I visited the regional training authority that equips the technical colleges. They buy by tender, and the lowest compliant bid wins. They want a floor-standing six-axis industrial robot arm for cells where trainees load, turn and stack small machined parts. The contract is for 600 arms a year.

What they need:

- 3 kg payload, with its centre of gravity up to 50 mm ahead of the tool flange and 30 mm off its axis.
- 702 mm reach from the vertical axis to the wrist centre. Their fixtures are laid out to it.
- At least 150°/s on the three main axes and 330°/s on the three wrist axes. The base axis turns at least 150° each way. Repeatability ±0.05 mm.
- Tool flange to ISO 9409-1-31.5-4-M5.
- Existing pedestals: four M10 on a 194 mm square, and two 10 mm pins 196 mm apart, 73 mm behind its centre. The base, sockets included, gets 270 x 420 mm.
- 55 kg at most, for their workshop hoist.
- Their servo cabinet stands apart: 200 V three-phase for each motor, 24 V for brakes.
- Eight signal wires and a 4 mm air hose for the tool, ending at the elbow.
- All drives, cables and hoses up to there inside the arm, away from sleeves and hands.
- Two shifts, 5 to 40 °C, workshop dust and oil mist.
- ISO 10218-1. Trainees will run the base axis into its end stop at full speed. College staff must put that right with the arm in place.
- After a drive repair, no rewiring, and taught positions must come back without measuring equipment. Positions must also survive a power cut.

To win we need a works cost near €8,000 without the cabinet.

For quoting: we have machining, grinding, sheet-metal, welding, press and paint shops. Our regular suppliers cover castings, forgings, mouldings, extrusions, gears, rubber, printed parts and electronics.

# The design

**What the cell asks of each axis**

Gravity is worst with the arm stretched out level. I estimate 4.5 kg for the lower arm, 7 kg for the elbow, 4.5 kg for the forearm and 1.5 kg for the wrist, drives included. Axis 2 then holds 9.81 x (3 x 0.74 + 1.5 x 0.64 + 4.5 x 0.51 + 7 x 0.30 + 4.5 x 0.145) = 81 N·m. Axis 3 holds 9.81 x (3 x 0.45 + 1.5 x 0.35 + 4.5 x 0.22 + 7 x 0.01) = 29 N·m. Axis 4 with the wrist bent square, and axis 5 with the tool level, each hold 9.81 x (3 x 0.143 + 1.5 x 0.04) = 4.8 N·m. Axis 6 holds 0.9 N·m.

The reach is made up of 100 mm from axis 1 to the shoulder, a 290 mm lower arm, and a forearm of 300 mm set 85 mm above the elbow axis: 100 + 290 + √(300² + 85²) = 702 mm.

**Wires on the axes, motors beside them**

A motor in line with its reducer is the simplest drive, but it fills the place where the wires want to cross the joint. Wires that pass beside a joint need a loop, and with everything inside there is no room for one. So axes 1 to 4 have hollow reducers, with the motor alongside and a toothed belt between. Acetal sleeves line the bores and leave 24, 24, 22 and 15 mm for the loom.

Repeatability settles the type of reducer. At 702 mm, 0.05 mm is about 15 seconds of arc. A plain planetary unit with 3 minutes of play would give 0.6 mm. I choose strain wave units with built-in crossed roller bearings. The belts run on the fast side, so the reducer divides their error.

**A lower arm on one side only**

A forked lower arm would carry the elbow from both sides, but its web would stop the elbow from folding back, and it needs a second bearing line. One arm beside the middle plane avoids both, at the price of twist. I therefore close the casting between its hubs into a box with an 8 mm floor and a 5 mm deck. Its torsion constant is about 4 x (95 x 21.5)² / 37 = 4.5 x 10⁵ mm⁴, less a little for two core windows. The same section left open has about 2.5 x 10⁴. Floor and deck alone give a section modulus of 13 x 100² / 6 = 21,700 mm³, so axis 2's peak torque of 333 N·m puts 15 MPa in the waist.

**Wrist motors in the forearm**

Motors behind the elbow would balance the forearm, but their shafts would take the bore that the wires need. I put two 50 W motors across the forearm, 108 mm behind the wrist axis. They weigh 1.06 kg together and cost axis 3 about 2 N·m. Axis 5 is driven by a belt on one side. Axis 6 is driven by a belt on the other side and a pair of mitre gears, so no wire crosses axis 5. Turning axis 5 also turns axis 6 by a fiftieth of the angle, which the controller has to correct.

**Drives against loads**

| Axis | Motor | Belt x reducer | Rated / peak, N·m | Top speed | Motor speed |
|---|---|---|---|---|---|
| 1 | 400 W | 1.5 x 80 | 114 / 304 | 210°/s | 4,200 rpm |
| 2 | 400 W | 1.5 x 100 | 137 / 333 | 180°/s | 4,500 rpm |
| 3 | 200 W | 1.25 x 100 | 60 / 157 | 225°/s | 4,690 rpm |
| 4 | 100 W | 1.6 x 50 | 16 / 34 | 375°/s | 5,000 rpm |
| 5 | 50 W | 1 x 80 | 7.8 / 23 | 375°/s | 5,000 rpm |
| 6 | 50 W | 1 x 50 | 5.4 / 16 | 500°/s | 4,170 rpm |

Every holding torque lies below the rated figure. Starting axis 2 in 0.2 s, with about 10 kg·m² including the drive's own inertia, adds 10 x 15.7 = 157 N·m. The total is about 240 of 333 N·m. The bearing of reducer 1 carries about 100 N·m of tilt at rest. Its supplier must confirm the rating under braking.

**An end stop that trainees will hit**

At full reach and 210°/s the arm holds ½ x 5.8 x 3.67² = 39 J, and its drive an estimated 25 J. A rigid stop would pass that shock into reducer 1. A rubber buffer for 64 J is too bulky for the 15 mm gap under the turning head. I let a soft S355 pin, 11.9 mm thick, take the energy by bending. A lug under the head meets it 22.5 mm from its root, so it bends fully at 355 x 11.9³ / 6 / 22.5 = 4.4 kN. The motor stalled at 304 N·m presses with 2.5 kN, just under the 2.6 kN at which the pin starts to yield.

The pin sits in a steel block, whose tongue lies in a keyway in the base. Two M6 screws free the block, and it comes out with the arm in place. The stop acts at 170.5°, half a degree past the controller's limit.

**Castings for 600 a year**

The housings are hollow and carry seats on several sides. Milling them from solid turns most of the metal into chips. A die for the elbow alone, at perhaps €60,000, would add €100 to each arm of the first year. Sand casting round cores suits the cost aim. It asks for 1.2° of draft, 2 mm of stock on machined faces and walls of mostly 3.5 to 8 mm. Moving castings are A356 aluminium. The base does not move and 55 kg allows it, so it is cast iron.

Shafts, rings and the tool flange are turned from C45. Flat plates, save the head's aluminium lid, and the brackets for wires are laser-cut steel. Axes 1 and 2 share motor, bracket, pulleys and belt, and both forearm covers are the same piece.

**The loom**

Three looms meet at plugs under the shoulder cap and the elbow's rear cover. Each is tied on both sides of every joint it passes and twists between the ties, with 345, 240, 270 and 246 mm free over axes 1 to 4. Axis 4 is the hardest: 190° over 246 mm is 770° a metre. The air hose ends before it. The sockets sit on a plate at the rear of the base. A lithium cell there keeps the encoders' counts.

**Building it, and finding zero again**

Reducers, belts and motors go into head and elbow on the bench. Then head, lower arm, elbow, forearm and wrist follow in turn, and all covers but the side plate last. For a new belt on axes 1 to 4, the loom's end is freed of its ties, plugs and any earth lug or air hose, the motor bracket comes off sideways through its open cable way, and the belt passes over the loom's end. Slots give 4 mm for tensioning. Before the bracket of axis 2 or 3 is loosened, the links beyond it must be slung from the workshop hoist, because the brake comes away with the motor and they would fall.

Pilots centre the joints and diamond pins clock them. A plain pin through two reamed holes sets each axis to zero. On axes 2, 3 and 5 the hole lies under a cover and holds a rubber plug, which comes out first and goes back afterwards.

**Check against the tender**

- Payload: met on drive torque; the tilt rating of reducer 1's bearing is still to be confirmed.
- Reach: met, 702 mm.
- Speeds: met, 180°/s at the slowest main axis and 375°/s at the slowest wrist axis against 150 and 330°/s, if the motors bought run at 5,000 rpm.
- Base axis: met, 170° each way where 150° is asked.
- Repeatability: to be tested.
- Flange and pedestal: met. The flange has four M5 on a 31.5 mm circle; the foot has four 11 mm holes for M10 bolts on a 194 mm square and two 10 mm pin holes 196 mm apart, 73 mm behind its centre.
- Base: met, 232 x 370 mm with sockets, within 270 x 420 mm. The head's skirt, which turns 131 mm above the pedestal, is 282 mm across and needs that room free.
- Mass: met. The design mass is 45 kg, but an estimate piece by piece comes nearer 49 kg of the 55 kg allowed; the first arm will be weighed.
- Cabinet supply, eight wires and air at the elbow, everything inside: met, with three phases and a 24 V brake pair to each motor, and an 8-pin socket and a 4 mm hose union at the elbow.
- Two shifts and temperature: to be tested, above all the loom at axis 4.
- Dust and oil mist: to be tested. Joints have lip seals and covers lie on gasket. The arm cover's 3 mm vent, the forearm's 4 mm drain and the zero holes of axes 2, 3 and 5 would still let mist into the arm. So a membrane filter is stuck behind the vent, and rubber plugs close the drain and those zero holes. The drain is opened at each service.
- End stop: repair in place is met; the crash itself is to be tested. Reducer 1 may see an estimated 370 N·m against its repeated peak of 304. Its supplier must confirm how many such shocks it bears.
- ISO 10218-1: to be assessed together with the cabinet.
- Repair without rewiring: met for motors and belts, missed for reducers 1 to 3. Plugs up to 34 mm wide do not pass their 22 and 24 mm bores, so contacts have to come out of a housing and go back. Before release, each plug pair too wide for its bore must be split into narrower ones that go through one by one. Whether the last still passes beside the wires has to be tried, and the plug panels may grow. The model still has the wide plug pairs. No wires pass through reducers 5 and 6. For reducer 4, the wrist motors' plugs, about 10 mm wide, must go through its 15 mm bore in turn, which is also still to be tried.
- Taught positions: the zero pins need no measuring equipment; how closely points return is to be tested. Play in the pin of axis 2, 66 mm from the axis, grows elevenfold at the load, 742 mm out, so the pins' fits must be worked out first.
- Power cut: counts are kept by the cell; its life is to be tested.
- Cost: not costed. Sand castings, shared drives and laser-cut plates serve it, but whether it comes near €8,000 is not shown: parts and shop hours must be priced before the bid.

Two weak spots remain. The lamp on the elbow passes the shoulder with under 4 mm to spare. The castings' tolerances must be added up before release, and the lens made lower if they could close that gap. With axis 2 far forward, elbow and forearm can reach the base in some poses, so the controller must bar those.

design.py (build123d, millimetres) builds the pieces and their assembly, and ends with product, the parts list, where each made piece names the folder of its shop programs. Its other words: bodies: what moves as one, the first standing still; joins: how the copies of a body hold; joints: a tree, each at 0 in the pose drawn; couples: gears, screws, belts and cables; order: each copy with the way it comes from, and how far; show: about six seconds of the product at work; stands: false if it is held, hung or bolted down; mounted: what a wall, door or bench holds; yearly: how many are made in a year; spec: the ratings, loads, sizes and flows of such a product; drives: what moves each axis; tools: tool points with their payload; harnesses: wires and cables with their ends, holds and runs, cut to length. Part 1 of 5:

FILE: design.py
"""Six-axis industrial robot arm: 3 kg payload, 702 mm reach, all drives and cables inside."""

import math
from collections import namedtuple
from functools import cache

from build123d import *


# ---------------------------------------------------------------- axes and pose
SHOULDER_X, SHOULDER_Z = -100, 300
ARM_LENGTH, ELBOW_OFFSET, FOREARM_LENGTH, FLANGE_REACH = 290, 85, 300, 90
ARM_LEAN, FOREARM_RISE, WRIST_BEND = 34, -1, 86  # back from upright, above level, down from straight
# Each axis is zeroed at this angle by a plain pin through two reamed holes, one on each side of the joint
ZERO_ANGLE, ZERO_PIN = {1: 150, 2: 0, 3: 0, 4: 0, 5: 90, 6: 22.5}, {1: 5, 2: 5, 3: 4, 4: 4, 5: 4, 6: 3}

# ---------------------------------------------------------------- shop sizes
DRAFT = 1.2  # degrees, on sand castings
STOCK = 2  # cast on faces that are machined
LEAD_IN = 0.5
EDGE_BREAK = 0.3  # comes off the cut edges that a hand meets
SLIP = 0.02  # comes off a pilot or journal that slides into its bore
PRESS, TIGHT = 0.01, 0.004  # the grip of a dowel or of the roll bearing, and of a wrist bearing on its journal, which is ground to k5
# A pilot centres each joint, and its dowel only clocks it. It is a diamond pin: the m6 shank is pressed in, the f7 head has 0.08 of room each way along the radius.
DOWELS = {3: 8, 4: 10, 5: 12}  # at the reducers, diameter and length; each stands out by its diameter
DIAMOND_LAND, DIAMOND_FLANK = 0.15, 30  # the land as a share of the diameter, the flanks in degrees
DIAMOND_RELIEF = (0.8, 0.2)  # the grinding relief between shank and head: wide, deep
GREASE_PLUG, NIPPLE_THREAD, PORT_SINK, GREASE_WAY = 6, 5, 4.2, 2.5  # threads of the grease ports, their depth, and the passage behind them
PITCH = {3: 0.5, 4: 0.7, 5: 0.8, 6: 1, 8: 1.25, 12: 1}  # M12 x 1 for lamp, tool sockets and air unions
CLEARANCE = {3: 3.4, 4: 4.5, 5: 5.5, 6: 6.6, 10: 11}
CAP_HEAD = {3: (5.5, 2.5), 4: (7, 3), 5: (8.5, 4), 6: (10, 5)}  # ISO 4762: across, key
BUTTON_HEAD = {3: (5.7, 1.65, 2), 4: (7.6, 2.2, 2.5), 5: (9.5, 2.75, 3)}  # ISO 7380: across, high, key
WASHER = {4: (4.3, 9, 0.8), 5: (5.3, 10, 1)}  # ISO 7089: bore, outside, thick
PORT_THREAD, PORT_DEPTH, INSERT_DEPTH, LAMP_COLLAR = 12, 10, 12, 8
SHEET, STRIP = 2, 3

# Outlines are bands drawn anticlockwise round circles (x, y, radius); a negative radius is a hollow.
# Turned pieces are their first z, then steps (diameter, up to z) outside and inside.
Turned = namedtuple("Turned", "start outside inside")

# ---------------------------------------------------------------- base
FOOT_SIDE, FOOT_HEIGHT, FOOT_CORNER, FLOOR_BOLT_SQUARE, FLOOR_BOLT_SEAT = 220, 12, 7, 194, 21
FOOT_PINS, FOOT_PIN_D, EARTH_BOLT = [(73, -98), (73, 98)], 10, (-101, -75)
DRUM_R, DRUM_TOP, DRUM_WALL = 116, 128, 8
BOX_BOTTOM, BOX_TOP, BOX_END, BOX_WALL = 3, 115, 224, 6
BOX_PLAN = [(160, -55, 40), (222.5, -90.5, 7), (222.5, 90.5, 7), (160, 55, 40)]
BOX_ROOM = [(60, -51, 8), (160, -55, 32), (207, -81, 8), (207, 81, 8), (160, 55, 32), (60, 51, 8)]
BOX_BLEND, FOOT_BLEND, DRUM_STEP = 20, 4, (110, 1.5)  # the step under the skirt: height, depth
BOX_MIDDLE = (BOX_BOTTOM + BOX_TOP) / 2
BOX_MOUTH = (160, 90)  # clears the tips of the sockets' screws
DECK_UNDER, DECK_SEAT, DECK_TOP = 62, 72, 75
HATCH_D, HATCH_PLATE_D, HATCH_RECESS, HATCH_CIRCLE = 176, 200, 5, 190
BASE_BRIDGE, EARTH_SCREW = (74, 0, 40), (0, -70, DECK_UNDER - 6)
STOP_SEAT, STOP_WIDTH, STOP_SCREWS = 116, 28, [(177, -7), (177, 7)]
STOP_START, STOP_STEPS, STOP_SET_SCREWS, STOP_SET_SCREW = 143, [(167, 19), (186, 10)], [(151, 0), (162, 0)], (5, 5)  # steps: up to x, height
# An overrun of axis 1 at full speed and reach brings 39 J of the arm and 25 J of its drive. The soft stop pin takes all of it by bending
# about 27 degrees, at 4 to 8 kN, and is then renewed: the block slides back and tilts out. Dog, block and tongue bear 13 kN.
STOP_PIN, STOP_PIN_BORE, STOP_PIN_HEIGHT = Turned(-22, [(11.9, 28)], []), 12, 7  # along the pin, from the block's face
STOP_TONGUE, STOP_KEYWAY_END, STOP_BED = (126, 160, 22, 8), 172, 96  # tongue: from x, to x, width, depth; bed: underside of the roof there
STOP_DOG, STOP_DOG_UNDER, STOP_DOG_BLEND = ((121, 5), (132, 3)), 118, 3  # its two horns and its tip: distance from axis 1, radius
STOP_ANGLE, STOP_NEWTONS = 170.5, 13000
PLATE_SIZE, PLATE_THICK = (190, 110), 4
PLATE_SCREWS = [(y, z) for y in (-87, 87) for z in (-44, 0, 44)]
SOCKET_Y = {"power": 60, "encoder": -2}  # two size 10 B hoods, 57 over their levers, fit side by side
SOCKET_BODY, SOCKET_FLANGE, SOCKET_CUTOUT, SOCKET_SCREWS = (40, 72, 26), (43, 93, 6), (35, 65), (32, 83)  # size 10 B bulkhead housing
SOCKET_PINS = [(4.8 * (column - 2.5), 7.5 * (row - 3)) for row in range(7) for column in range(6)]
SOCKET_EARTH, PLATE_EARTH = (0, 29), (29, 36)
TOOL_INLET, AIR_INLET = (-56, 30), (-66, -29)
TRAY_Y, TRAY_LENGTH, TRAY_HEIGHT, TRAY_FOOT, TRAY_SCREWS = -28, 96, 44, 20, [(-42, -14), (-42, 14)]
BOARD_SIZE, BOARD_HOLES, BOARD_ALONG, STANDOFF_HEIGHT = (44, 40, 1.6), (36, 32), 42, 8
CELL_D, CELL_LENGTH, CELL_ALONG, CLIP_REACH, CLIP_GRIP = 17, 51, 76, 14, 0.5
RATING_PLATE, RATING_SPOTS = (20, 46, 0.5), [(204, 2), (196, 62)]

# ---------------------------------------------------------------- turning head
SKIRT_R, SKIRT_UNDER, SKIRT_RIM, SKIRT_CROWN = 141, 131, 146, (60, 174)
NECK_R, NECK_SEAT, HEAD_WALL, SEAT_WALL = 96, 110, 7, 10
HEAD_HALF, HUMP_END, HUMP_CORNER, HEAD_EDGE, HEAD_BLEND = 68, 111, 55, 8, 10
SLOPE_Z, SLOPE = 309, 20
SKIRT_PIN, SKIRT_NOTCHES = (129, 196), (-112, -73)  # the pin: radius, angle
BARREL_R, BARREL_END, CHIN = 76, 78, (-54, 140)
SHOULDER_SEAT, SHOULDER_MOTOR_ANGLE = 50, -42
LID_PLAN = [(-18, -54, 5), (61, -13, 46), (61, 13, 46), (-18, 54, 5)]
LID_MOUTH = [(-9, -44, 5), (58, -10, 39), (58, 10, 39), (-9, 44, 5)]
LID_SCREWS = [(x, y) for x in (-12, 52) for y in (-54, 54)]
HEAD_PADS, HEAD_PAD_FACE, HEAD_PAD_R, HEAD_PAD_HOLES = [(29, 206), (60, 206)], 73, 9, 41
SWITCH_PAD = [(-54, 209, 4), (-25, 233, 4), (-34, 261, 4), (-62, 250, 4), (-62, 220, 4)]
SWITCH_STEP = [(-34, 210, 4), (-15, 227, 4), (-13, 248, 4), (-26, 263, 4), (-52, 222, 4)]
SWITCH_HOLES = [(-35, 238), (-47, 226)]
SWITCH_NOTCHES, NOTCH_WIDTH, NOTCH_ANGLE = [(-35, 227, 4), (-31, 215, 9.5), (-18, 230, 9.5)], 7, -50  # x, z, depth under the pad
LIMIT_BOSS, LIMIT_HOLES = [(-87, 204, 15), (-70, 232, 8), (-98, 232, 8)], [(-90, 206, 8), (-87, 195, 6)]  # takes an optional range stop
SHOULDER_CAP_SEAT, SHOULDER_CAP_HEIGHT = 70, 43
HEAD_EARTH, EARTH_EAR = (SHOULDER_X, SHOULDER_Z + 48), (7, 12)  # the ear: radius, depth
CAP_FLANGE, COVER_WALL = 5, 4

# ---------------------------------------------------------------- lower arm
ARM_INSIDE, ARM_DEPTH, ARM_WALL, ARM_FLOOR = 80, 36, 7, 8
ARM_PLAN = [(0, 0, 70), (108, -250, -200), (208, -250, -200), (ARM_LENGTH, 0, 61), (208, 250, -200), (108, 250, -200)]
ARM_PILOT, ARM_HUB, ARM_HUBS = 8, 17, [[(0, 0, 67), (70, 0, 60)], [(ARM_LENGTH - 70, 0, 60), (ARM_LENGTH, 0, 66)]]
ARM_BOX, ARM_DECK, ARM_WINDOWS = (58, 72, 222, 230), (23, 28), [(124, 0, 15), (172, 0, 15)]  # a closed box between the hubs carries the twist
ARM_SEATS, ARM_BRIDGES, ARM_EARTH = 31, (97, 205), (148, 26)
ARM_SCREWS = [(x, side * y) for x, y in ((-48.5, 41), (37, 48), (99.5, 41.5), (186, 41.5), (273, 49.5), (340.5, 20)) for side in (1, -1)]
ARM_CAMS = [(0, 89, 162, 191, 10), (ARM_LENGTH, 71, 68, 95, 10), (ARM_LENGTH, 68, 29, 44, 34)]  # centre, radius, from and to angle, height
GREASE_PORT_ANGLE, GREASE_PORT_Z = 101, 24
ARM_COVER_HEIGHT, ARM_COVER_EDGE, ARM_POCKET_D, ARM_POCKET_FLOOR = 22, 17, 20, 7
ARM_COVER_VENT, VENT_FILTER = (-4, 36, 3), (12, 0.3, 0.5)  # x, y, diameter; the filter behind it: diameter, thickness, depth of its seat

# ---------------------------------------------------------------- elbow
# Sections along the roll axis: x, half width, bottom, top, lower and upper corner radius.
ELBOW_ROWS = [(-96, 61, 24, 147, 56, 54), (-60, 62, 20, 151, 50, 46), (-15, 62, 6, 153, 32, 42), (30, 62, -6, 153, 14, 42), (72, 62, -8, 153, 11, 42)]
REAR_ROWS = [(68, 62, -8, 153, 11, 42), (83, 61.5, -7, 152.5, 11, 42), (98, 61, -6, 151.8, 11.5, 42), (113, 60.3, -4.8, 150.4, 12, 42),
             (128, 58.6, -2.6, 146, 14, 40), (139, 55, 3, 139.5, 18, 37), (145.5, 48, 14, 131, 22, 32), (149, 38, 29, 119, 20, 24)]
ELBOW_FRONT, ELBOW_REAR, ELBOW_HALF, ELBOW_WALL, ELBOW_BARREL_R = -94, 70, 62, 5, 63
ELBOW_SEAT, ELBOW_MOTOR_ANGLE, ROLL_SEAT, ROLL_WALL, FRONT_WALL = 54, 55.5, -38, 7, 14
TOP_BOSSES, TOP_BOSS_R, TOP_BOSS_Z = [(-77, 0, 149), (-12, 14, 152), (60, 0, 153)], 8, 162  # x, half spacing of its holes, z of its blended root
ELBOW_SWITCH_PAD, ELBOW_WEB = [(-26, 56, 4), (15, 56, 4), (0, 80, 16)], [(5, 56, 4), (42, 40, 4), (42, 74, 4), (5, 72, 4)]
ELBOW_RIB, ELBOW_RIB_FACE = [(-8, 90, 4.5), (-8, 133.5, 4.5)], 66
ELBOW_SWITCH_HOLES, ELBOW_SWITCH_PINS = [(-8.5, 83), (8.5, 83)], [(0, 89.5, 6), (0, 81, 0.5)]  # pins: x, z, depth
ELBOW_LIMIT_BOSS, ELBOW_LIMIT_HOLES = [(50, 71, 13), (32, 48, 8), (46, 38, 8)], [(48, 68, 8), (54.5, 76, 6)]  # takes an optional range stop
SIDE_PLAN = [(-81, 53, 3), (-48, 53, 3), (-18.5, 95, 3), (-18.5, 133, 3), (-88, 133, 3), (-90, 62, 3)]
SIDE_CROWN = [(-80, 65, 3), (-41, 65, 3), (-19.5, 95, 3), (-19.5, 132, 3), (-80, 132, 3)]
SIDE_SCREWS = [(-77, 130), (-21, 130), (-77, 98), (-21, 98), (-77, 55.5), (-50, 55.5)]
SIDE_SEAT, SIDE_FLANGE, SIDE_HEIGHT, SIDE_CREASE, SIDE_POCKET_D = 63, 4, 9, (62, 84), 17
SIDE_WINDOW = [(-56, 78, 13), (-56, 108, 13)]
REAR_SCREWS, REAR_GROOVE_R, REAR_GROOVE_FLOOR = [(y * side, z) for y, z in ((54, 109), (52, 0)) for side in (1, -1)], 7.5, 75
LAMP_AT, LAMP_TILT, LAMP_PAD = (121, 0, 147), 15, [(0, 0, 14)]
LENS_HEIGHT = 11  # over the collar: axis 3 swings the lamp past the shoulder barrel, which is left as cast
LAMP_BOSS, ELBOW_CAP_SEAT, ELBOW_CAP_HEIGHT = 8, 64, 25
ELBOW_CAP_FLANGE = [(0, 0, 60), (61, 14, 8), (61, 81, 8), (-12, 55, 34)]
ELBOW_CAP_DOME = [(0, 0, 50), (31, 45, 35), (-12, 54, 25)]
ELBOW_MOUTH = [(0, 0, 49), (57, 19, 6), (57, 71.5, 6), (-10, 65, 12)]
ELBOW_CAP_SCREWS = [(0, -55), (-55, 0), (52, -18), (62, 83), (-30, 78)]
TOOL_OUTLET, AIR_OUTLET, ELBOW_EARTH = (44, 106), (16, 106), (-22, -32)
# The roll bearing is tight in the steel ring, hot or cold; it has no shoulder there, since reducer 4 holds the forearm endwise.
# Its inner ring slides onto the tube and is set in medium-strength anaerobic retaining compound, so that nothing is pressed against reducer 4.
ROLL_RING = Turned(0, [(120, 10), (90 - SLIP, 16), (78, 23)], [(52, 1), (65, 9.5), (68 - PRESS, 23)])
ROLL_RING_CIRCLE, ROLL_CIRCLE, ROLL_SCREW_ANGLES = 108, 35, (-40, 0, 40, 140, 180, 220)
ROLL_TUBE = Turned(-2, [(40 - SLIP, 0), (62, 6), (47.5, 18), (45 - SLIP, 30), (44 - SLIP, 40)], [(19, 40)])
ROLL_FLANGE = Turned(-4, [(24 - SLIP, 0), (94, 9), (50, 20.8)], [(19, 11), (44, 20.8)])
ROLL_DOWEL, ROLL_ZERO = (4, 22, 7), (8, -54.5)  # the dowel: diameter, length, depth in the tube
RING_DOWEL, RING_DOWEL_AT = (3, 8, 5), (ROLL_RING_CIRCLE / 2, 0)  # clocks the ring, and with it the zero of axis 4, to the housing

# ---------------------------------------------------------------- forearm and wrist
FOREARM_END, FOREARM_HALF, FOREARM_WALL = 185, 43, 5
FOREARM_PLAN = [(0, 0, 44), (80, -29, 20), (181, -45, 4), (181, 45, 4), (80, 29, 20)]
FOREARM_CROWN = [(0, 0, 27), (84, -22, 20), (179, -38, 4), (179, 38, 4), (84, 22, 20)]
FOREARM_SCREWS = [(-38.5, 0), (54, 41.5), (54, -41.5), (179, 43), (179, -43)]
FOREARM_COVER_SKIRT, FOREARM_COVER_HEIGHT, FOREARM_COVER_WALL, FOREARM_POCKET_D, FOREARM_POCKET_FLOOR = 17, 27, 3.5, 18, 16
FORK_GAP, FORK_DEPTH, FORK_PORT_D, FOREARM_SIDE, FOREARM_BACK = 34, 78, 60, 7, 8
SHIPPING_BOSS = (160, 15, 59)  # x, radius, depth below the roll axis
CHEEK_LUG, FOREARM_PAD = [(66.5, -52.5, 1.5), (73, -52.5, 1.5), (73, -44, 1.5), (66, -44, 1.5)], (94, 13, 1)  # both underneath; the pad: x, radius, height
WRIST_MOTOR, WRIST_PLATE, WRIST_PLATE_SCREWS = (107.8, 22), (-33, 40, 40, 4), [(x, y) for x in (-26.5, 33.5) for y in (-12, 12)]
MOTOR_WINDOW, CABLE_WINDOW = (111, 22, 50, 43), (160, 0, 24, 60)  # centre, size
TAIL_WINDOW, FOREARM_EARTH, BEND_ZERO = 41, (138, -22), (33, -28)  # each motor's tail passes the opposite wall
FOREARM_DRAIN, DRAIN_SEAT = (119, 30, 4), 49  # x, y, diameter; how far below the roll axis its plug bears
HOLE_PLUG = (2, 1.5, 4)  # closes a zero hole or the drain: how much wider its head is than the hole, height of the head, length in the hole
WRIST_PLAN, WRIST_HALF = [(0, 0, 41), (-38.5, -33, 4), (38.5, -33, 4)], 32
WRIST_NECK_D, WRIST_COLLAR, COLLAR_BLEND, WRIST_FACE, WRIST_ROOM = 72, 42, 5, 56, (29, 12.5)
BEND_SEAT, BEND_WALL, TWIST_SEAT, NIPPLE_AT = 46, 14, 53, 63
OUTER_BEARING, BEARING_END, SHAFT_SEAL, SHAFT_SEAL_END, PULLEY_SEAT = 45, 50, 50.5, 53.5, 54  # along each wrist shaft
BEND_PORTS, GEAR_PORTS, NOSE_VENT = (21, (120, 240)), (20, 160), 240  # grease goes in at one plug and out at the other
BEND_WAYS = (17.5, 8, 1)  # pockets that lead the grease past the case of reducer 5: from the axis, across, deep
# The bend shaft is held endwise, both ways, by the flange of its outer bearing, which lies between the carrier and a screwed cap.
BEARING_FLANGE, BEARING_CAP_D, BEARING_CAP_CIRCLE, BEARING_CAP_SINK = (18, 1.1), 31, 23, 1.7  # F688: across, thick
BEND_CARRIER = Turned(43, [(73, 47), (60, SHAFT_SEAL_END)],
                      [(55, BEND_SEAT), (16, BEARING_END - BEARING_FLANGE[1]), (BEARING_FLANGE[0] + 0.3, BEARING_END), (BEARING_CAP_D, SHAFT_SEAL_END)])
BEARING_CAP = Turned(BEARING_END, [(BEARING_CAP_D - SLIP, SHAFT_SEAL_END)], [(14, SHAFT_SEAL_END)])  # its seal is pressed in flush
BEARING_CARRIER = Turned(35, [(55 - SLIP, 43), (73, 47)], [(40, 39), (37, 47)])  # its bearing slides, since reducer 5 holds the wrist endwise
CARRIER_CIRCLE, CARRIER_FLAT, TRUNNION_CIRCLE = 66, 31, 42
# The outer rings of both bevel shafts slide in their seats. A wave spring behind the outer bearing draws the one at the gear against its shoulder.
WAVE_SPRING, WAVE_COUNT, WAVE_FITTED, WAVE_BITE = (12.8, 15.8, 0.25), 3, 1.6, 0.2  # bore, outside, strip; 2.3 high when free, 45 N as fitted
SPRING_SEAT = OUTER_BEARING - WAVE_FITTED
BEVEL_SEATS = [(16, 26), (13, SPRING_SEAT)]
TRUNNION = Turned(20, [(34 - SLIP, 26), (50, 30), (30, 39.5), (28.5, 40), (25 + TIGHT, 51), (24, SHAFT_SEAL_END)],
                  [*BEVEL_SEATS, (16, SHAFT_SEAL), (17, SHAFT_SEAL_END)])
CIRCLIP_GROOVE, CIRCLIP = (23.9, 47, 1.3), (1.2, 3, 4.4, 2)  # DIN 471 25 x 1.2. Groove: diameter, from z, width; ring: thick, back, lugs, eyes
CARTRIDGE = Turned(20, [(24 - SLIP, 49), (54.8, 53)], [*BEVEL_SEATS, (16, 53)])
BEVEL_SHAFT = Turned(8, [(6 - SLIP, 18), (10.5, 21), (8 + TIGHT, 61.5)], [])
BEND_SHAFT = Turned(BEND_WALL + 0.5, [(8 + 2 * TIGHT, 19.5), (10.5, 37), (8 + TIGHT, 61.5)], [])  # its inner bearing slides in the wrist, 0.5 each way
SPACER = Turned(BEARING_END, [(10, PULLEY_SEAT)], [(8 + SLIP, PULLEY_SEAT)])  # the shaft seal runs on it
DISTANCE_TUBE = Turned(26, [(10.5, OUTER_BEARING)], [(8.1, OUTER_BEARING)])  # leads the end screw's pull past the balls of a bevel shaft's bearings
KEY, KEY_SINK, OUTER_KEY, INNER_KEY, GEAR_SCREW, SHAFT_FLAT = (2, 6), 1.2, 57.5, 41.5, 14.5, 2.5  # DIN 6885 A 2 x 2 x 6
MITRE_TEETH, MITRE_MODULE, MITRE_FACE, MITRE_HUB = 20, 1, 4.5, (16, 18)
NOSE = Turned(WRIST_FACE + 0.3, [(64, 85)], [(55, 75), (42, 79), (40.6, 85)])  # stands off the wrist, so that its screws clamp the reducer
TOOL_FLANGE = Turned(77, [(8 - SLIP, 79), (35, 79.5), (40, FLANGE_REACH)], [(0, 83), (20, FLANGE_REACH)])  # ISO 9409-1-31.5-4-M5
TOOL_CIRCLE, TOOL_PIN = 31.5, 5
TOOL_SCREW_SEAT, TWIST_ZERO = 85, 82
NOSE_DOWEL, NOSE_DOWEL_AT = (2, 8, 4), (-29.75, 0)  # clocks the nose, and with it the zero of axis 6, to the wrist
NOSE_RIB = (11, 31, 29)  # width; its face and its foot from the axis

# ---------------------------------------------------------------- drives, all
BELT_PITCH, BELT_CORD, BELT_BACK = 5, 0.57, 1.7
GROOVE_DEPTH, GROOVE_ROOT, GROOVE_TIP, GROOVE_FLANK = 2.16, 1.56, 0.48, 7  # HTD 5M pulley: depth, root and tip radius, flank angle
Frame = namedtuple("Frame", "side corner flange pilot circle screw holes shaft shoulder key end_screw brake encoder outlet teeth rim face belt deck")
FRAME_60 = Frame(60, 38.5, 6, 50, 70, 5, 4, 14, 8, (5, 9), 5, 24, 22, 11, 24, 1.5, 11, 9, 28)
FRAME_40 = Frame(40, 26.5, 5, 30, 46, 4, 2, 8, 11, (2, 4.8), 3, 18, 20, 5, 15, 1, 7, 6, 24)
Motor = namedtuple("Motor", "frame length grams amps")
MOTORS = {400: Motor(FRAME_60, 116, 1600, 2.8), 200: Motor(FRAME_60, 98, 1250, 1.6), 100: Motor(FRAME_40, 100, 650, 0.9), 50: Motor(FRAME_40, 88, 530, 0.6)}
# pin: the angle of the case's dowel; feet: x of the bracket's screws (the two near the axis, the two near the motor), and their y.
Hollow = namedtuple("Hollow", "d flange circle screw screws pin output height inner_circle spigot spigot_length wave bore teeth centres belt feet leg frame grams")
HOLLOW = {32: Hollow(142, 22, 132, 5, 12, 120, 115, 38, 100, 115, 11, 48, 36, 36, 64.3, 280, (-4, -4, 24, 39), 16, FRAME_60, 3100),
          25: Hollow(110, 18, 102, 4, 12, 180, 90, 34, 77, 88, 10, 39, 29, 30, 54.8, 245, (-14, -14, 19, 33.5), 12, FRAME_60, 1440),
          17: Hollow(80, 18, 74, 3, 8, 180, 62, 26, 54, 64, 9, 29, 19, 24, 40.6, 180, (-4, -12, 12, 25.5), 9, FRAME_40, 630)}
Drive = namedtuple("Drive", "size ratio watts clock")  # clock: where the motor's sockets point
DRIVES = {1: Drive(32, 80, 400, -90), 2: Drive(32, 100, 400, 180), 3: Drive(25, 100, 200, 180 - ELBOW_MOTOR_ANGLE), 4: Drive(17, 50, 100, -90)}
WRIST_RATIO = {5: 80, 6: 50}
COMPACT_D, COMPACT_CASE, COMPACT_CIRCLE, COMPACT_OUTPUT, COMPACT_HEIGHT = 55, 22, 49, 36, 26
OUTPUT_CIRCLE, OUTPUT_ANGLES = {5: 25, 6: 28}, {5: range(30, 360, 60), 6: (75, 105, 165, 195, 255, 285)}
OUTPUT_DOWEL, COMPACT_DOWEL = {5: (12.5, 0), 6: (7.5, 0)}, 4
BRACKET_DECK, BELT_TAKE_UP, DISC_THICK, DISC_D, END_WASHER = 7, 4, 1.5, {60: 24, 40: 28}, (3.2, 12, 1)  # discs by motor frame
SLOT_WIDTH, BRACKET_CORNER = {3: 3.4, 4: 5.1, 5: 5.5}, {60: 7, 40: 4}  # by screw, by motor frame
SLEEVE_FLANGE, SLEEVE_SINK, SLEEVE_NOSE, SLEEVE_WALL = 3, {32: 0, 25: 0, 17: 2}, 10, {32: 5, 25: 2.5, 17: 1}
STRIP_WIDTH, STRIP_HOLES, BRIDGE_TIE = 16, 8, 24
POST_OFFSET, POST_FOOT, POST_END = 13, 25.5, 30  # from the axis to face, screws and toe; the face stands back from the bore of the cable sleeve
POST_TIE = {"Long cable post": 100, "Cable post": 66, "Short cable post": 30}
TIE_PAD, POST_PAD, POST_SHEATH = (14, 11, 2), (14, 11, 6), 0.5  # the thick pad holds the loom on the axis, clear of the sheathed post
COVER_LINER, PLATE_LINER_D, LINER = (ARM_LENGTH + 50, 40), 160, 0.5  # the looms' moving bends glide on these, inside arm cover and bottom plate
BEARINGS = {"688": (8, 10.6, 16, 5), "6805": (25, 28.8, 37, 7), "6909": (45, 53, 68, 12)}  # bore, inner ring, outside, width
RING_GAP = 0.1
SEALS = {"roll": (50, 65, 8), "bend": (55, 63, 5), "twist": (36, 42, 4), "trunnion": (30, 40, 4), "bend shaft": (10, 14, 3), "cross shaft": (10, 17, 3)}

UP, DOWN, NEAR, FAR, FRONT, REAR = (0, 0, 1), (0, 0, -1), (0, -1, 0), (0, 1, 0), (-1, 0, 0), (1, 0, 0)

# ---------------------------------------------------------------- plug panels, all
# Where two looms meet, one half of each plug pair latches into a window of a screwed panel, to which the loom is tied close by.
# leg: x and y of its outer face, the angle from there to the web, width, length; tie: x along the loom, z away from the sheet.
Panel = namedtuple("Panel", "web screws leg tie")
PANELS = {"head": Panel([(-37, 14.5, 3), (21, 14.5, 3), (21, 34, 3), (11, 43, -6), (0, 47, 5), (-11, 43, -6), (-37, 30, 5)],
                        [(0, 47), (-37, 30)], (30, 19.5, 180, STRIP_WIDTH, 54), Plane((28, 19.5, 47), UP, FRONT)),
          "elbow": Panel([(-8, 4, 6), (14, 4, 6), (24, 33, 3), (24, 42, 3), (-11, 60, 3)],
                         [(-4, 4), (14, 4)], (-20, 50, 0, 26, 54), Plane((14, 36, SHEET), FAR, UP))}
# place: x along the rows, z the way that the plug nearer the base comes out.
Pair = namedtuple("Pair", "housing window place")
PLUG_PAIRS = {"head signal": Pair("DF11 2x16", (34.4, 5.4), Plane((2, 30, 1), REAR, UP)),
              "head power": Pair("Micro-Fit 2x9", (28.3, 7.3), Plane((-19, 18, 1), REAR, UP)),
              "head 24 V": Pair("DF11 2x9", (20.4, 5.4), Plane((9, 18, 1), REAR, UP)),
              "elbow power": Pair("Micro-Fit 2x7", (22.3, 7.3), Plane((-19, 44, 38), UP, REAR)),
              "elbow signal": Pair("DF11 2x8", (18.4, 5.4), Plane((-19, 56, 38), UP, REAR))}
PANEL_FOOT, COUPLING_AT, COUPLING, NUT = 9, (-23, 30), (5, 8, 3, 6), (8, 4.7)  # hose coupling: thread, its length, hexagon, barbs; ISO 4032 M5


# ================================================================ drawing aids
def polar(radius, angle, centre=(0, 0)):
    return centre[0] + radius * math.cos(math.radians(angle)), centre[1] + radius * math.sin(math.radians(angle))


def ring(diameter, count, first=0, centre=(0, 0)):
    return [polar(diameter / 2, first + 360 * k / count, centre) for k in range(count)]


def corners(width, height, centre=(0, 0)):
    return [(centre[0] + a * width / 2, centre[1] + b * height / 2) for a, b in ((-1, -1), (1, -1), (1, 1), (-1, 1))]


def oblong(x, y, width, height, radius):
    return [(*spot, radius) for spot in corners(width - 2 * radius, height - 2 * radius, (x, y))]


def mirrored(spots):
    return [(x, -y) for x, y in spots]


def at_x(x, spots):
    return [Vector(x, s[0], s[1]) for s in spots]


def at_y(y, spots):
    return [Vector(s[0], y, s[1]) for s in spots]


def at_z(z, spots=((0, 0),)):
    return [Vector(s[0], s[1], z) for s in spots]


def moved(place, points):
    return [(place * Pos(point)).position for point in points]


def facing(point, up):
    """The plane through a point that looks along up."""
    up = Vector(up).normalized()
    across = Vector(0, 1, 0) if abs(up.X) > 0.99 else Vector(1, 0, 0)
    return Plane(point, across - up * across.dot(up), up)


def wrap(circles, grow=0):
    """The face inside a band round the circles, grown all round."""
    discs = [((x, y), r + grow) for x, y, r in circles]
    if len(discs) == 1:
        return Face(Wire.make_circle(discs[0][1], Plane(Vector(*discs[0][0]))))
    pairs = list(zip(discs, discs[1:] + discs[:1]))
    normals = [math.degrees(math.atan2(b[1] - a[1], b[0] - a[0]) - math.acos((ra - rb) / math.dist(a, b))) for (a, ra), (b, rb) in pairs]
    edges = []
    for k, ((a, ra), (b, rb)) in enumerate(pairs):
        come, go = normals[k - 1], normals[k]
        turn = (go - come) % 360 if ra > 0 else -((come - go) % 360)
        edges.append(Edge.make_three_point_arc(*(polar(ra, come + turn * part, a) for part in (0, 0.5, 1))))
        edges.append(Edge.make_line(polar(ra, go, a), polar(rb, go, b)))
    return Face(Wire(edges))


def lean(depth, draft=DRAFT):
    return abs(depth) * math.tan(math.radians(draft))


def drafted(plane, circles, start, end, grow=0, edge=0, draft=DRAFT):
    """A body with that outline at start, which leans in toward end, where its edge is rounded."""
    with BuildPart() as body:
        loft([plane.offset(start) * wrap(circles, grow), plane.offset(end) * wrap(circles, grow - lean(end - start, draft))], ruled=True)
        if edge:
            fillet(body.faces().sort_by(Axis(plane.origin, plane.z_dir * (end - start)))[-1].edges(), edge)
    return body.part


def prism(plane, circles, start, end, grow=0, edge=0):
    with BuildPart() as body:
        extrude(plane.offset(start) * wrap(circles, grow), end - start, dir=plane.z_dir)
        if edge:
            ends = body.faces().filter_by(plane)
            fillet(ends[0].edges() + ends[1].edges(), edge)
    return body.part


def rod(diameter, start, end, plane=Plane.XY, centre=(0, 0)):
    return Solid.make_cylinder(diameter / 2, abs(end - start), Plane(plane.from_local_coords((*centre, min(start, end))), plane.x_dir, plane.z_dir))


def cut_away(*bodies):
    add(list(bodies), mode=Mode.SUBTRACT)


def lathe_line(start, steps, inside=False):
    """The points (radius, z) along the steps of a turned piece, with a lead-in on each outer corner."""
    way, points = -1 if inside else 1, []
    for k, (diameter, end) in enumerate(steps):
        radius, begin = diameter / 2, steps[k - 1][1] if k else start
        for z, other, inward in ((begin, k - 1, 1), (end, k + 1, -1)):
            drop = way * (radius - steps[other][0] / 2) if 0 <= other < len(steps) else radius
            size = LEAD_IN if diameter > 20 and end - begin > 2 else 0.3
            broken = drop > size + 0.2 and radius > 0
            points += [(radius - way * size, z), (radius, z + inward * size)][::inward] if broken else [(radius, z)]
    return points


def turned(piece):
    bore = lathe_line(piece.start, piece.inside or [(0, piece.outside[-1][1])], inside=True)
    if piece.inside and not piece.inside[0][0]:
        bore = [(0, piece.start)] + bore[1:]
    with BuildPart() as body:
        with BuildSketch(Plane.XZ):
            Polygon(*lathe_line(piece.start, piece.outside), *bore[::-1], align=None)
        revolve(axis=Axis.Z)
    return body.part


# ================================================================ machined features
# Each stands at its mouths ("spots") and is cut from the side "up"; the programs are written from the same lists.
Cut = namedtuple("Cut", "kind name up spots size depth cored fit walls through", defaults=(0, False, False, 0))


def faced(name, up, centre, size, stock=STOCK + 1, walls=False):
    """A flat of that size; all within stock above it goes. With walls, the cutter stays inside it."""
    return Cut("face", name, up, [Vector(centre)], size, stock, walls=walls)


def bored(name, up, spots, diameter, depth, cored=0, fit=False):
    """A round seat with a flat floor; one that fits is H7 and has a lead-in."""
    return Cut("bore", name, up, spots, diameter, depth, cored, fit)


def eased(name, up, spots, diameter):
    """The lead-in at the far end of a bore that is cut through from the other side."""
    return Cut("lead", name, up, spots, diameter, 2 * LEAD_IN, fit=True)


def drilled(name, up, spots, diameter, depth):
    return Cut("drill", name, up, spots, diameter, depth)


def reamed(name, up, spots, diameter, depth, through=0):
    """With through, the drill goes on through a wall of that thickness."""
    return Cut("ream", name, up, spots, diameter, depth, through=through)


def tapped(name, up, spots, thread, depth):
    return Cut("tap", name, up, spots, thread, depth)


def slotted(name, up, spots, width, travel, depth):
    """Slots with round ends; travel is the vector from one end's centre to the other's."""
    return Cut("slot", name, up, spots, (width, Vector(travel)), depth)


def tap_drill(cut):
    """Diameter and depth of the hole under a thread or reamer."""
    if cut.kind == "ream":
        return cut.size - 0.2, max(cut.depth, cut.through) + 1
    return {8: 6.8}.get(cut.size, cut.size - PITCH[cut.size]), cut.depth + 2.5 * PITCH[cut.size]


def cutter(cut):
    """What one feature takes away, with its mouth at the origin."""
    with BuildPart() as tool:
        if cut.kind == "face":
            Box(*cut.size, cut.depth + 1, align=(Align.CENTER, Align.CENTER, Align.MIN))
        elif cut.kind == "slot":
            width, travel = cut.size[0], facing((0, 0, 0), cut.up).to_local_coords(cut.size[1])
            with BuildSketch():
                SlotCenterToCenter(travel.length, width, rotation=math.degrees(math.atan2(travel.Y, travel.X)))
            extrude(amount=-cut.depth)
        else:
            radius = cut.size / 2
            side = [(radius + LEAD_IN, 0), (radius, -LEAD_IN)] if cut.fit else [(radius, 0)]
            side.append((radius, -cut.depth))
            if cut.kind in ("tap", "ream"):
                core, deep = tap_drill(cut)
                side += [(core / 2, -cut.depth), (core / 2, -deep)]
            point = 0 if cut.kind in ("bore", "lead") else side[-1][0] / math.tan(math.radians(59))
            with BuildSketch(Plane.XZ):
                Polygon((0, 0), (0, side[-1][1] - point), *side[::-1], align=None)
            revolve(axis=Axis.Z)
    return tool.part


def machine(cuts):
    """Cuts the features from the part that is being built."""
    for cut in cuts:
        tool = cutter(cut)
        cut_away(*(facing(spot, cut.up).location * tool for spot in cut.spots))


# ================================================================ where the links and drives stand
SIDE = Plane.XZ  # the middle plane of the arm; its normal points to the lower arm's side
SHOULDER = (SHOULDER_X, SHOULDER_Z)
ARM = SIDE.location * Pos(*SHOULDER, ARM_INSIDE) * Rot(0, 0, 90 - ARM_LEAN)
ELBOW = Pos(at_y(0, [polar(ARM_LENGTH, 90 - ARM_LEAN, SHOULDER)])[0]) * Rot(0, FOREARM_RISE, 0)
FOREARM = ELBOW * Pos(-FOREARM_LENGTH, 0, ELBOW_OFFSET)
WRIST = FOREARM * Rot(0, 90 - WRIST_BEND, 0)
FLIP = Rot(180, 0, 0)
LID = Pos(0, 0, SLOPE_Z) * Rot(0, SLOPE, 0)
PLATE = facing((BOX_END, 0, BOX_MIDDLE), REAR).location
TRAY_FACE = Plane((TRAY_Y - STRIP, 0, 0), DOWN, FRONT).location  # in the connector plate's frame; x runs into the box
LAMP = Pos(LAMP_AT) * Rot(0, LAMP_TILT, 0)
ROLL_AXIS = Plane((0, 0, ELBOW_OFFSET), FAR, REAR)
HEAD_PANEL = SIDE.location * Pos(*SHOULDER, -SHOULDER_CAP_SEAT - SHEET) * Rot(0, 0, SHOULDER_MOTOR_ANGLE + 90)
HEAD_EARS = [HEAD_EARTH, *((spot.X, spot.Z) for spot in moved(HEAD_PANEL, at_z(0, PANELS["head"].screws)))]
# A reducer's seat in its housing: z toward the output, x toward the motor.
SEATS = {1: Pos(0, 0, NECK_SEAT) * FLIP,
         2: SIDE.location * Pos(*SHOULDER, SHOULDER_SEAT) * Rot(0, 0, SHOULDER_MOTOR_ANGLE),
         3: SIDE.location * Pos(0, 0, ELBOW_SEAT) * Rot(0, 0, ELBOW_MOTOR_ANGLE),
         4: Plane((ROLL_SEAT, 0, ELBOW_OFFSET), UP, FRONT).location}


def way(place, direction=UP):
    return (place * Pos(direction)).position - place.position


def case_holes(size):
    unit = HOLLOW[size]
    return ring(unit.circle, unit.screws, 180 / unit.screws)


def output_holes(size):
    return ring(HOLLOW[size].inner_circle, HOLLOW[size].screws)


def pulley_holes(size):
    return ring((HOLLOW[size].wave + HOLLOW[size].bore) / 2, 4, 45)


def case_dowel(size):
    return polar(HOLLOW[size].circle / 2, HOLLOW[size].pin)


def output_dowel(size):
    return polar(HOLLOW[size].inner_circle / 2, 180 / HOLLOW[size].screws)


def dowel_hole(name, up, spots, diameter, stands_out=None):
    return reamed(name, up, spots, diameter, (stands_out or diameter) + 0.5)


def pin_seat(name, up, spots, diameter, wall):
    """Takes the shank of a diamond pin, which can be driven out again from behind."""
    return reamed(name, up, spots, diameter, DOWELS[diameter] - diameter, wall)


def compact_holes(axis):
    return [polar(OUTPUT_CIRCLE[axis] / 2, angle) for angle in OUTPUT_ANGLES[axis]]


def grease_ports(size):
    """Inlet and outlet of a hollow reducer: in its back, or for axis 4 in its rim, behind the side plate."""
    unit = HOLLOW[size]
    if size == 17:
        return [facing((*polar(unit.d / 2, angle), unit.flange - 6.5), polar(1, angle)).location for angle in (-80, -100)]
    return [Pos(*polar(unit.spigot / 2 - 9, angle), -unit.spigot_length) * FLIP for angle in (155, 205)]


def foot_holes(size):
    left, right, second, across = HOLLOW[size].feet
    return [(left, -across), (right, across), (second, -across), (second, across)]


def motor_holes(frame):
    return ring(frame.circle, frame.holes, 45)


def strip_holes(x=0, y=0):
    return [(x, y - STRIP_HOLES / 2), (x, y + STRIP_HOLES / 2)]


POST_HOLES = [(y, x) for x, y in strip_holes(POST_FOOT)]
ROLL_SCREWS = [polar(ROLL_CIRCLE / 2, angle) for angle in ROLL_SCREW_ANGLES]


def reducer_seat_cuts(axis, wall):
    """The pilot bore, the dowel hole and the ring of threads that take a hollow reducer's case."""
    size, seat = DRIVES[axis].size, SEATS[axis]
    unit = HOLLOW[size]
    return [bored(f"reducer {axis} pilot", way(seat), [seat.position], unit.spigot, wall + 1, unit.spigot - 2 * STOCK - 1, fit=True),
            dowel_hole(f"reducer {axis} dowel", way(seat), moved(seat, at_z(0, [case_dowel(size)])), unit.screw),
            tapped(f"reducer {axis} screws", way(seat), moved(seat, at_z(0, case_holes(size))), unit.screw, wall + 2)]


def screw_ear(spot, centre, seat):
    """A lug for a screw, which reaches into the mouth under a motor cap."""
    radius, depth = EARTH_EAR
    root = Vector(spot) + (Vector(spot) - Vector(centre)).normalized() * 14
    return prism(SIDE, [(*spot, radius), (root.X, root.Y, radius + 1)], -seat - STOCK - 2, depth - seat)


# ================================================================ base
def blended_box():
    """The box's outline, with the hollows by which its sides run into the drum."""
    hollow, root = polar(DRUM_R + BOX_BLEND - 0.5, 46), polar(DRUM_R - 9, 56)
    return [(root[0], -root[1], 7), (hollow[0], -hollow[1], -BOX_BLEND), *BOX_PLAN, (*hollow, -BOX_BLEND), (*root, 7)]


def foot_blend():
    """The cove between the drum and the corners of the foot."""
    with BuildPart() as cove:
        with BuildSketch(Plane.XZ):
            with Locations((DRUM_R - 2, FOOT_HEIGHT - 1)):
                Rectangle(FOOT_BLEND + 1.5, FOOT_BLEND + 1, align=Align.MIN)
            with Locations((DRUM_R + FOOT_BLEND - 0.5, FOOT_HEIGHT + FOOT_BLEND - 0.2)):
                Circle(FOOT_BLEND, mode=Mode.SUBTRACT)
        revolve(axis=Axis.Z)
        Box(FOOT_SIDE - 4, FOOT_SIDE - 4, DRUM_TOP, mode=Mode.INTERSECT)
        cut_away(drafted(Plane.XY, [(*EARTH_BOLT, 9.4)], FOOT_HEIGHT + FOOT_BLEND, 0, draft=10))
    return cove.part


BASE_PIN = polar(SKIRT_PIN[0], SKIRT_PIN[1] + ZERO_ANGLE[1])


@cache
def base_blank():
    foot, drum = oblong(0, 0, FOOT_SIDE, FOOT_SIDE, FOOT_CORNER), [(0, 0, DRUM_R)]
    step, inset = DRUM_STEP
    with BuildPart() as blank:
        add(drafted(Plane.XY, drum, BOX_BOTTOM, step))
        add(drafted(Plane.XY, drum, BOX_BOTTOM, DRUM_TOP + STOCK, grow=-inset))
        add(drafted(Plane.XY, blended_box(), BOX_BOTTOM, BOX_TOP, edge=4))
        add(drafted(Plane.XY, foot, BOX_BOTTOM, FOOT_HEIGHT, edge=1.5))
        add(foot_blend())
        for outline in (foot, drum):
            add(drafted(Plane.XY, outline, BOX_BOTTOM, -STOCK - 1))
        stop_end = STOP_STEPS[-1][0]
        add(drafted(Plane.XY, oblong((STOP_START + stop_end) / 2, 0, stop_end - STOP_START, STOP_WIDTH + 2, 3), BOX_TOP - 1, STOP_SEAT + STOCK))
        cut_away(drafted(Plane.XY, drum, DRUM_TOP + STOCK + 1, DECK_TOP, grow=-DRUM_WALL - 2, edge=4, draft=2))
        cut_away(*(drafted(Plane.XY, [(*spot, FLOOR_BOLT_SEAT / 2)], FOOT_HEIGHT + 1, FOOT_HEIGHT - 2, grow=0.5, draft=10)
                   for spot in corners(FLOOR_BOLT_SQUARE, FLOOR_BOLT_SQUARE)))
    return blank.part


@cache
def base_room():
    with BuildPart() as room:
        add(prism(Plane.XY, BOX_ROOM, BOX_BOTTOM + BOX_WALL, BOX_TOP - BOX_WALL, edge=4))
        cut_away(rod(2 * DRUM_R - 4, DECK_UNDER - STOCK, BOX_TOP), rod(2 * DRUM_R - 4, 0, FOOT_HEIGHT))
        add(prism(Plane.XY, [(0, 0, DRUM_R - DRUM_WALL)], FOOT_HEIGHT, DECK_UNDER - STOCK))
        add(prism(Plane.YZ, oblong(0, BOX_MIDDLE, *BOX_MOUTH, 6), BOX_END - 14, BOX_END + 7))
        add(rod(HATCH_D, -STOCK - 2, FOOT_HEIGHT + 1))
        cut_away(drafted(Plane.XY, [(*spot, 7) for spot in strip_holes(*BASE_BRIDGE[:2])], DECK_UNDER, BASE_BRIDGE[2] - STOCK),
                 drafted(Plane.XY, [(*EARTH_SCREW[:2], 7)], DECK_UNDER, EARTH_SCREW[2] - STOCK))
        cut_away(drafted(Plane.XY, [(DRUM_R - 10, 0, 21), (STOP_SCREWS[0][0] - 10, 0, 21)], BOX_TOP, STOP_BED, edge=3, draft=8),
                 drafted(Plane.XY, [(*BASE_PIN, 9), (BASE_PIN[0], 0, 9)], BOX_TOP, BOX_TOP - 14, edge=3, draft=8))
    return room.part

def base_cuts():
    unit, stop_end, (first, _, wide, deep) = HOLLOW[32], STOP_STEPS[-1][0], STOP_TONGUE
    last = STOP_KEYWAY_END - wide / 2
    return [faced("foot", DOWN, (0, 0, 0), (2 * DRUM_R + 2, 2 * DRUM_R + 2), STOCK + 2),
            bored("bottom plate recess", DOWN, at_z(0), HATCH_PLATE_D + 2, HATCH_RECESS, HATCH_D),
            bored("underside of the deck", DOWN, at_z(DECK_UNDER - STOCK), unit.inner_circle + 12, STOCK),
            bored("cable way", DOWN, at_z(DECK_UNDER), unit.bore - 1.8, DECK_TOP - DECK_UNDER + 1),
            bored("cable bridge seat", DOWN, [Vector(BASE_BRIDGE) - (0, 0, STOCK)], 26, STOCK),
            bored("earth seat", DOWN, [Vector(EARTH_SCREW) - (0, 0, STOCK)], 16, STOCK),
            drilled("floor bolts", DOWN, at_z(0, corners(FLOOR_BOLT_SQUARE, FLOOR_BOLT_SQUARE)), CLEARANCE[10], FOOT_HEIGHT),
            reamed("locating pins", DOWN, at_z(0, FOOT_PINS), FOOT_PIN_D, FOOT_HEIGHT + 1),
            drilled("reducer 1 output screws", DOWN, at_z(DECK_UNDER, output_holes(32)), CLEARANCE[5], DECK_SEAT - DECK_UNDER + 0.5),
            tapped("bottom plate screws", DOWN, at_z(HATCH_RECESS, ring(HATCH_CIRCLE, 4, 45)), 4, 9),
            faced("drum rim", UP, (0, 0, DRUM_TOP), (2 * DRUM_R, 2 * DRUM_R)),
            faced("stop seat", UP, ((STOP_START + stop_end) / 2 + 3, 0, STOP_SEAT), (stop_end - STOP_START + 10, STOP_WIDTH + 24), walls=True),
            bored("reducer 1 output pilot", UP, at_z(DECK_TOP), unit.output, DECK_TOP - DECK_SEAT, unit.bore - 2, fit=True),
            pin_seat("reducer 1 output pin", UP, moved(SEATS[1], at_z(unit.height, [output_dowel(32)])), unit.screw, DECK_SEAT - DECK_UNDER),
            slotted("keyway for the stop", UP, [Vector((first + last) / 2, 0, STOP_SEAT)], wide, (last - first, 0, 0), deep + 0.5),
            reamed("axis 1 zero pin", UP, at_z(BOX_TOP, [BASE_PIN]), ZERO_PIN[1], 8),
            tapped("stop screws", UP, at_z(STOP_SEAT, STOP_SCREWS), 6, 10),
            tapped("earth bolt", DOWN, at_z(0, [EARTH_BOLT]), 8, FOOT_HEIGHT + 3),
            faced("connector plate seat", REAR, (BOX_END, 0, BOX_MIDDLE), (200, 136), 6.5),
            tapped("connector plate screws", REAR, moved(PLATE, at_z(0, PLATE_SCREWS)), 4, 7.1),
            tapped("earth screw", DOWN, [Vector(EARTH_SCREW)], 4, 9),
            tapped("cable bridge screws", DOWN, at_z(BASE_BRIDGE[2], strip_holes(*BASE_BRIDGE[:2])), 3, 8)]


def make_base():
    with BuildPart() as base:
        add(base_blank())
        cut_away(base_room())
        machine(base_cuts())
    return base.part


# ================================================================ turning head
def head_tower(wall=0):
    """Shoulder barrel, chin and hump as one body, or the room that leaves that wall."""
    slope = math.tan(math.radians(SLOPE))
    with BuildPart() as half:
        with BuildSketch(SIDE) as side:
            Polygon(CHIN, (HUMP_END, CHIN[1]), (HUMP_END, SLOPE_Z - HUMP_END * slope), (SHOULDER_X, SLOPE_Z - SHOULDER_X * slope),
                    polar(BARREL_R, chin_angle(), SHOULDER), align=None)
            with Locations(Pos(*SHOULDER) * Rot(0, 0, -45)):
                Circle(BARREL_R)
            fillet(side.vertices().sort_by(Axis.Y)[-1], 2 * HEAD_BLEND)
            if wall:
                offset(amount=-wall, kind=Kind.INTERSECTION)
        extrude(amount=HEAD_HALF - wall, taper=DRAFT)
        fillet(half.faces().sort_by(Axis.Y)[0].edges().sort_by(Axis.X)[-1], HUMP_CORNER - wall)
        flank = [face for face in half.faces() if face.center().Y < wall - HEAD_HALF + 0.1 or face.center().X > HUMP_END - HUMP_CORNER / 2]
        sides = [edge for face in flank for edge in face.edges()]
        fillet([edge for edge in sides if sides.count(edge) == 1 and edge.center().Y < -1 and edge.center().Z > CHIN[1] + wall + 5], max(HEAD_EDGE - wall, 4))
        mirror(about=SIDE)
    return half.part


def chin_angle():
    """Where the chin leaves the shoulder barrel."""
    to_chin = math.atan2(CHIN[1] - SHOULDER_Z, CHIN[0] - SHOULDER_X)
    return math.degrees(to_chin - math.acos(BARREL_R / math.dist(CHIN, SHOULDER)))


def shoulder_egg(at_axis, at_motor, centre=SHOULDER):
    return [(*centre, at_axis), (*polar(HOLLOW[32].centres, SHOULDER_MOTOR_ANGLE, centre), at_motor)]


def shoulder_cap_screws(centre=SHOULDER):
    axis, motor = shoulder_egg(63.5, 49.5, centre)
    return [polar(circle[2], SHOULDER_MOTOR_ANGLE + angle, circle) for circle, angles in ((axis, (90, 180, 270)), (motor, (-50, 50))) for angle in angles]


def stop_dog():
    """The outline of a lug under the skirt. A horn meets the stop pin at each end of axis 1's travel, and the flanks leave the pin room to bend."""
    (reach, horn), (end, tip) = STOP_DOG
    angle = STOP_ANGLE + math.degrees(math.asin((horn + STOP_PIN_BORE / 2) / reach))
    return [(*polar(reach, angle), horn), (-end, 0, tip), (*polar(reach, -angle), horn)]


@cache
def head_blank():
    with BuildPart() as blank:
        with BuildSketch(Plane.YZ) as skirt:
            Polygon((0, NECK_SEAT - STOCK), (NECK_R, NECK_SEAT - STOCK), (NECK_R, SKIRT_UNDER - 1), (SKIRT_R, SKIRT_UNDER), (SKIRT_R, SKIRT_RIM),
                    (0, SKIRT_RIM + (SKIRT_CROWN[1] - SKIRT_RIM) * SKIRT_R / (SKIRT_R - SKIRT_CROWN[0])), align=None)
            fillet(skirt.vertices().group_by(Axis.X)[-1].sort_by(Axis.Y)[-1], HEAD_EDGE)
            fillet(skirt.vertices().sort_by_distance((NECK_R, SKIRT_UNDER))[0], 3)
        revolve(axis=Axis.Z)
        add(head_tower())
        fillet([edge for edge in blank.edges(Select.NEW) if edge.center().Z < SKIRT_CROWN[1] + 5], HEAD_BLEND)
        add(prism(Plane.XY, stop_dog(), STOP_DOG_UNDER, SKIRT_UNDER + 2))
        fillet(blank.edges(Select.NEW), STOP_DOG_BLEND)
        root = HEAD_HALF - HEAD_EDGE - 4
        add(drafted(SIDE, [(*SHOULDER, BARREL_R)], 0, BARREL_END + STOCK, grow=1.2))
        add(drafted(SIDE, SWITCH_STEP, root, HEAD_HALF + 3, edge=1))
        for outline in (SWITCH_PAD, LIMIT_BOSS):
            add(drafted(SIDE, outline, root - 20, BARREL_END + STOCK, grow=1))
        for x, z, depth in SWITCH_NOTCHES:
            notch = [(x, z, NOTCH_WIDTH / 2), (*polar(8, NOTCH_ANGLE, (x, z)), NOTCH_WIDTH / 2)]
            cut_away(drafted(SIDE, notch, BARREL_END - depth, BARREL_END + STOCK + 1, draft=-3))
        for x, z in HEAD_PADS:
            add(drafted(SIDE, [(x, z + end * HEAD_PAD_HOLES / 2, HEAD_PAD_R) for end in (-1, 1)], root, HEAD_PAD_FACE, grow=0.4, edge=1))
        add(drafted(SIDE, shoulder_egg(69, 55), -root, -SHOULDER_CAP_SEAT - STOCK))
        add(prism(Plane(LID), LID_PLAN, -5, STOCK))
    return blank.part


@cache
def head_room():
    unit, floor, inner = HOLLOW[32], NECK_SEAT + SEAT_WALL, NECK_R - HEAD_WALL
    with BuildPart() as room:
        with BuildSketch(Plane.YZ) as bowl:
            Polygon((0, floor), (inner, floor), (inner, SKIRT_UNDER + 6), (SKIRT_R - 20, SKIRT_UNDER + 6), (SKIRT_R - 20, SKIRT_RIM),
                    (SKIRT_CROWN[0] - 10, SKIRT_CROWN[1] - 4), (0, SKIRT_CROWN[1] - 4), align=None)
            fillet(bowl.vertices().filter_by_position(Axis.X, inner - 1, SKIRT_R), 3)
        revolve(axis=Axis.Z)
        add(head_tower(HEAD_WALL))
        cut_away(rod(2 * BARREL_R + 4, SHOULDER_SEAT - SEAT_WALL, BARREL_END, SIDE, SHOULDER))
        add(rod(unit.spigot - 2 * STOCK - 1, NECK_SEAT - 6, floor + 1))
        add(rod(unit.spigot - 2 * STOCK - 1, 0, BARREL_END, SIDE, SHOULDER))
        add(rod(unit.d - 2 * STOCK, SHOULDER_SEAT + STOCK, BARREL_END + STOCK + 1, SIDE, SHOULDER))
        add(prism(SIDE, shoulder_egg(58, 42), -SHOULDER_CAP_SEAT - STOCK - 1, 0))
        cut_away(*(screw_ear(spot, SHOULDER, SHOULDER_CAP_SEAT) for spot in HEAD_EARS))
        add(split(prism(Plane.XY, LID_MOUTH, SKIRT_CROWN[1], SLOPE_Z + 20), Plane(LID).offset(STOCK + 1), Keep.BOTTOM, mode=Mode.PRIVATE))
    return room.part
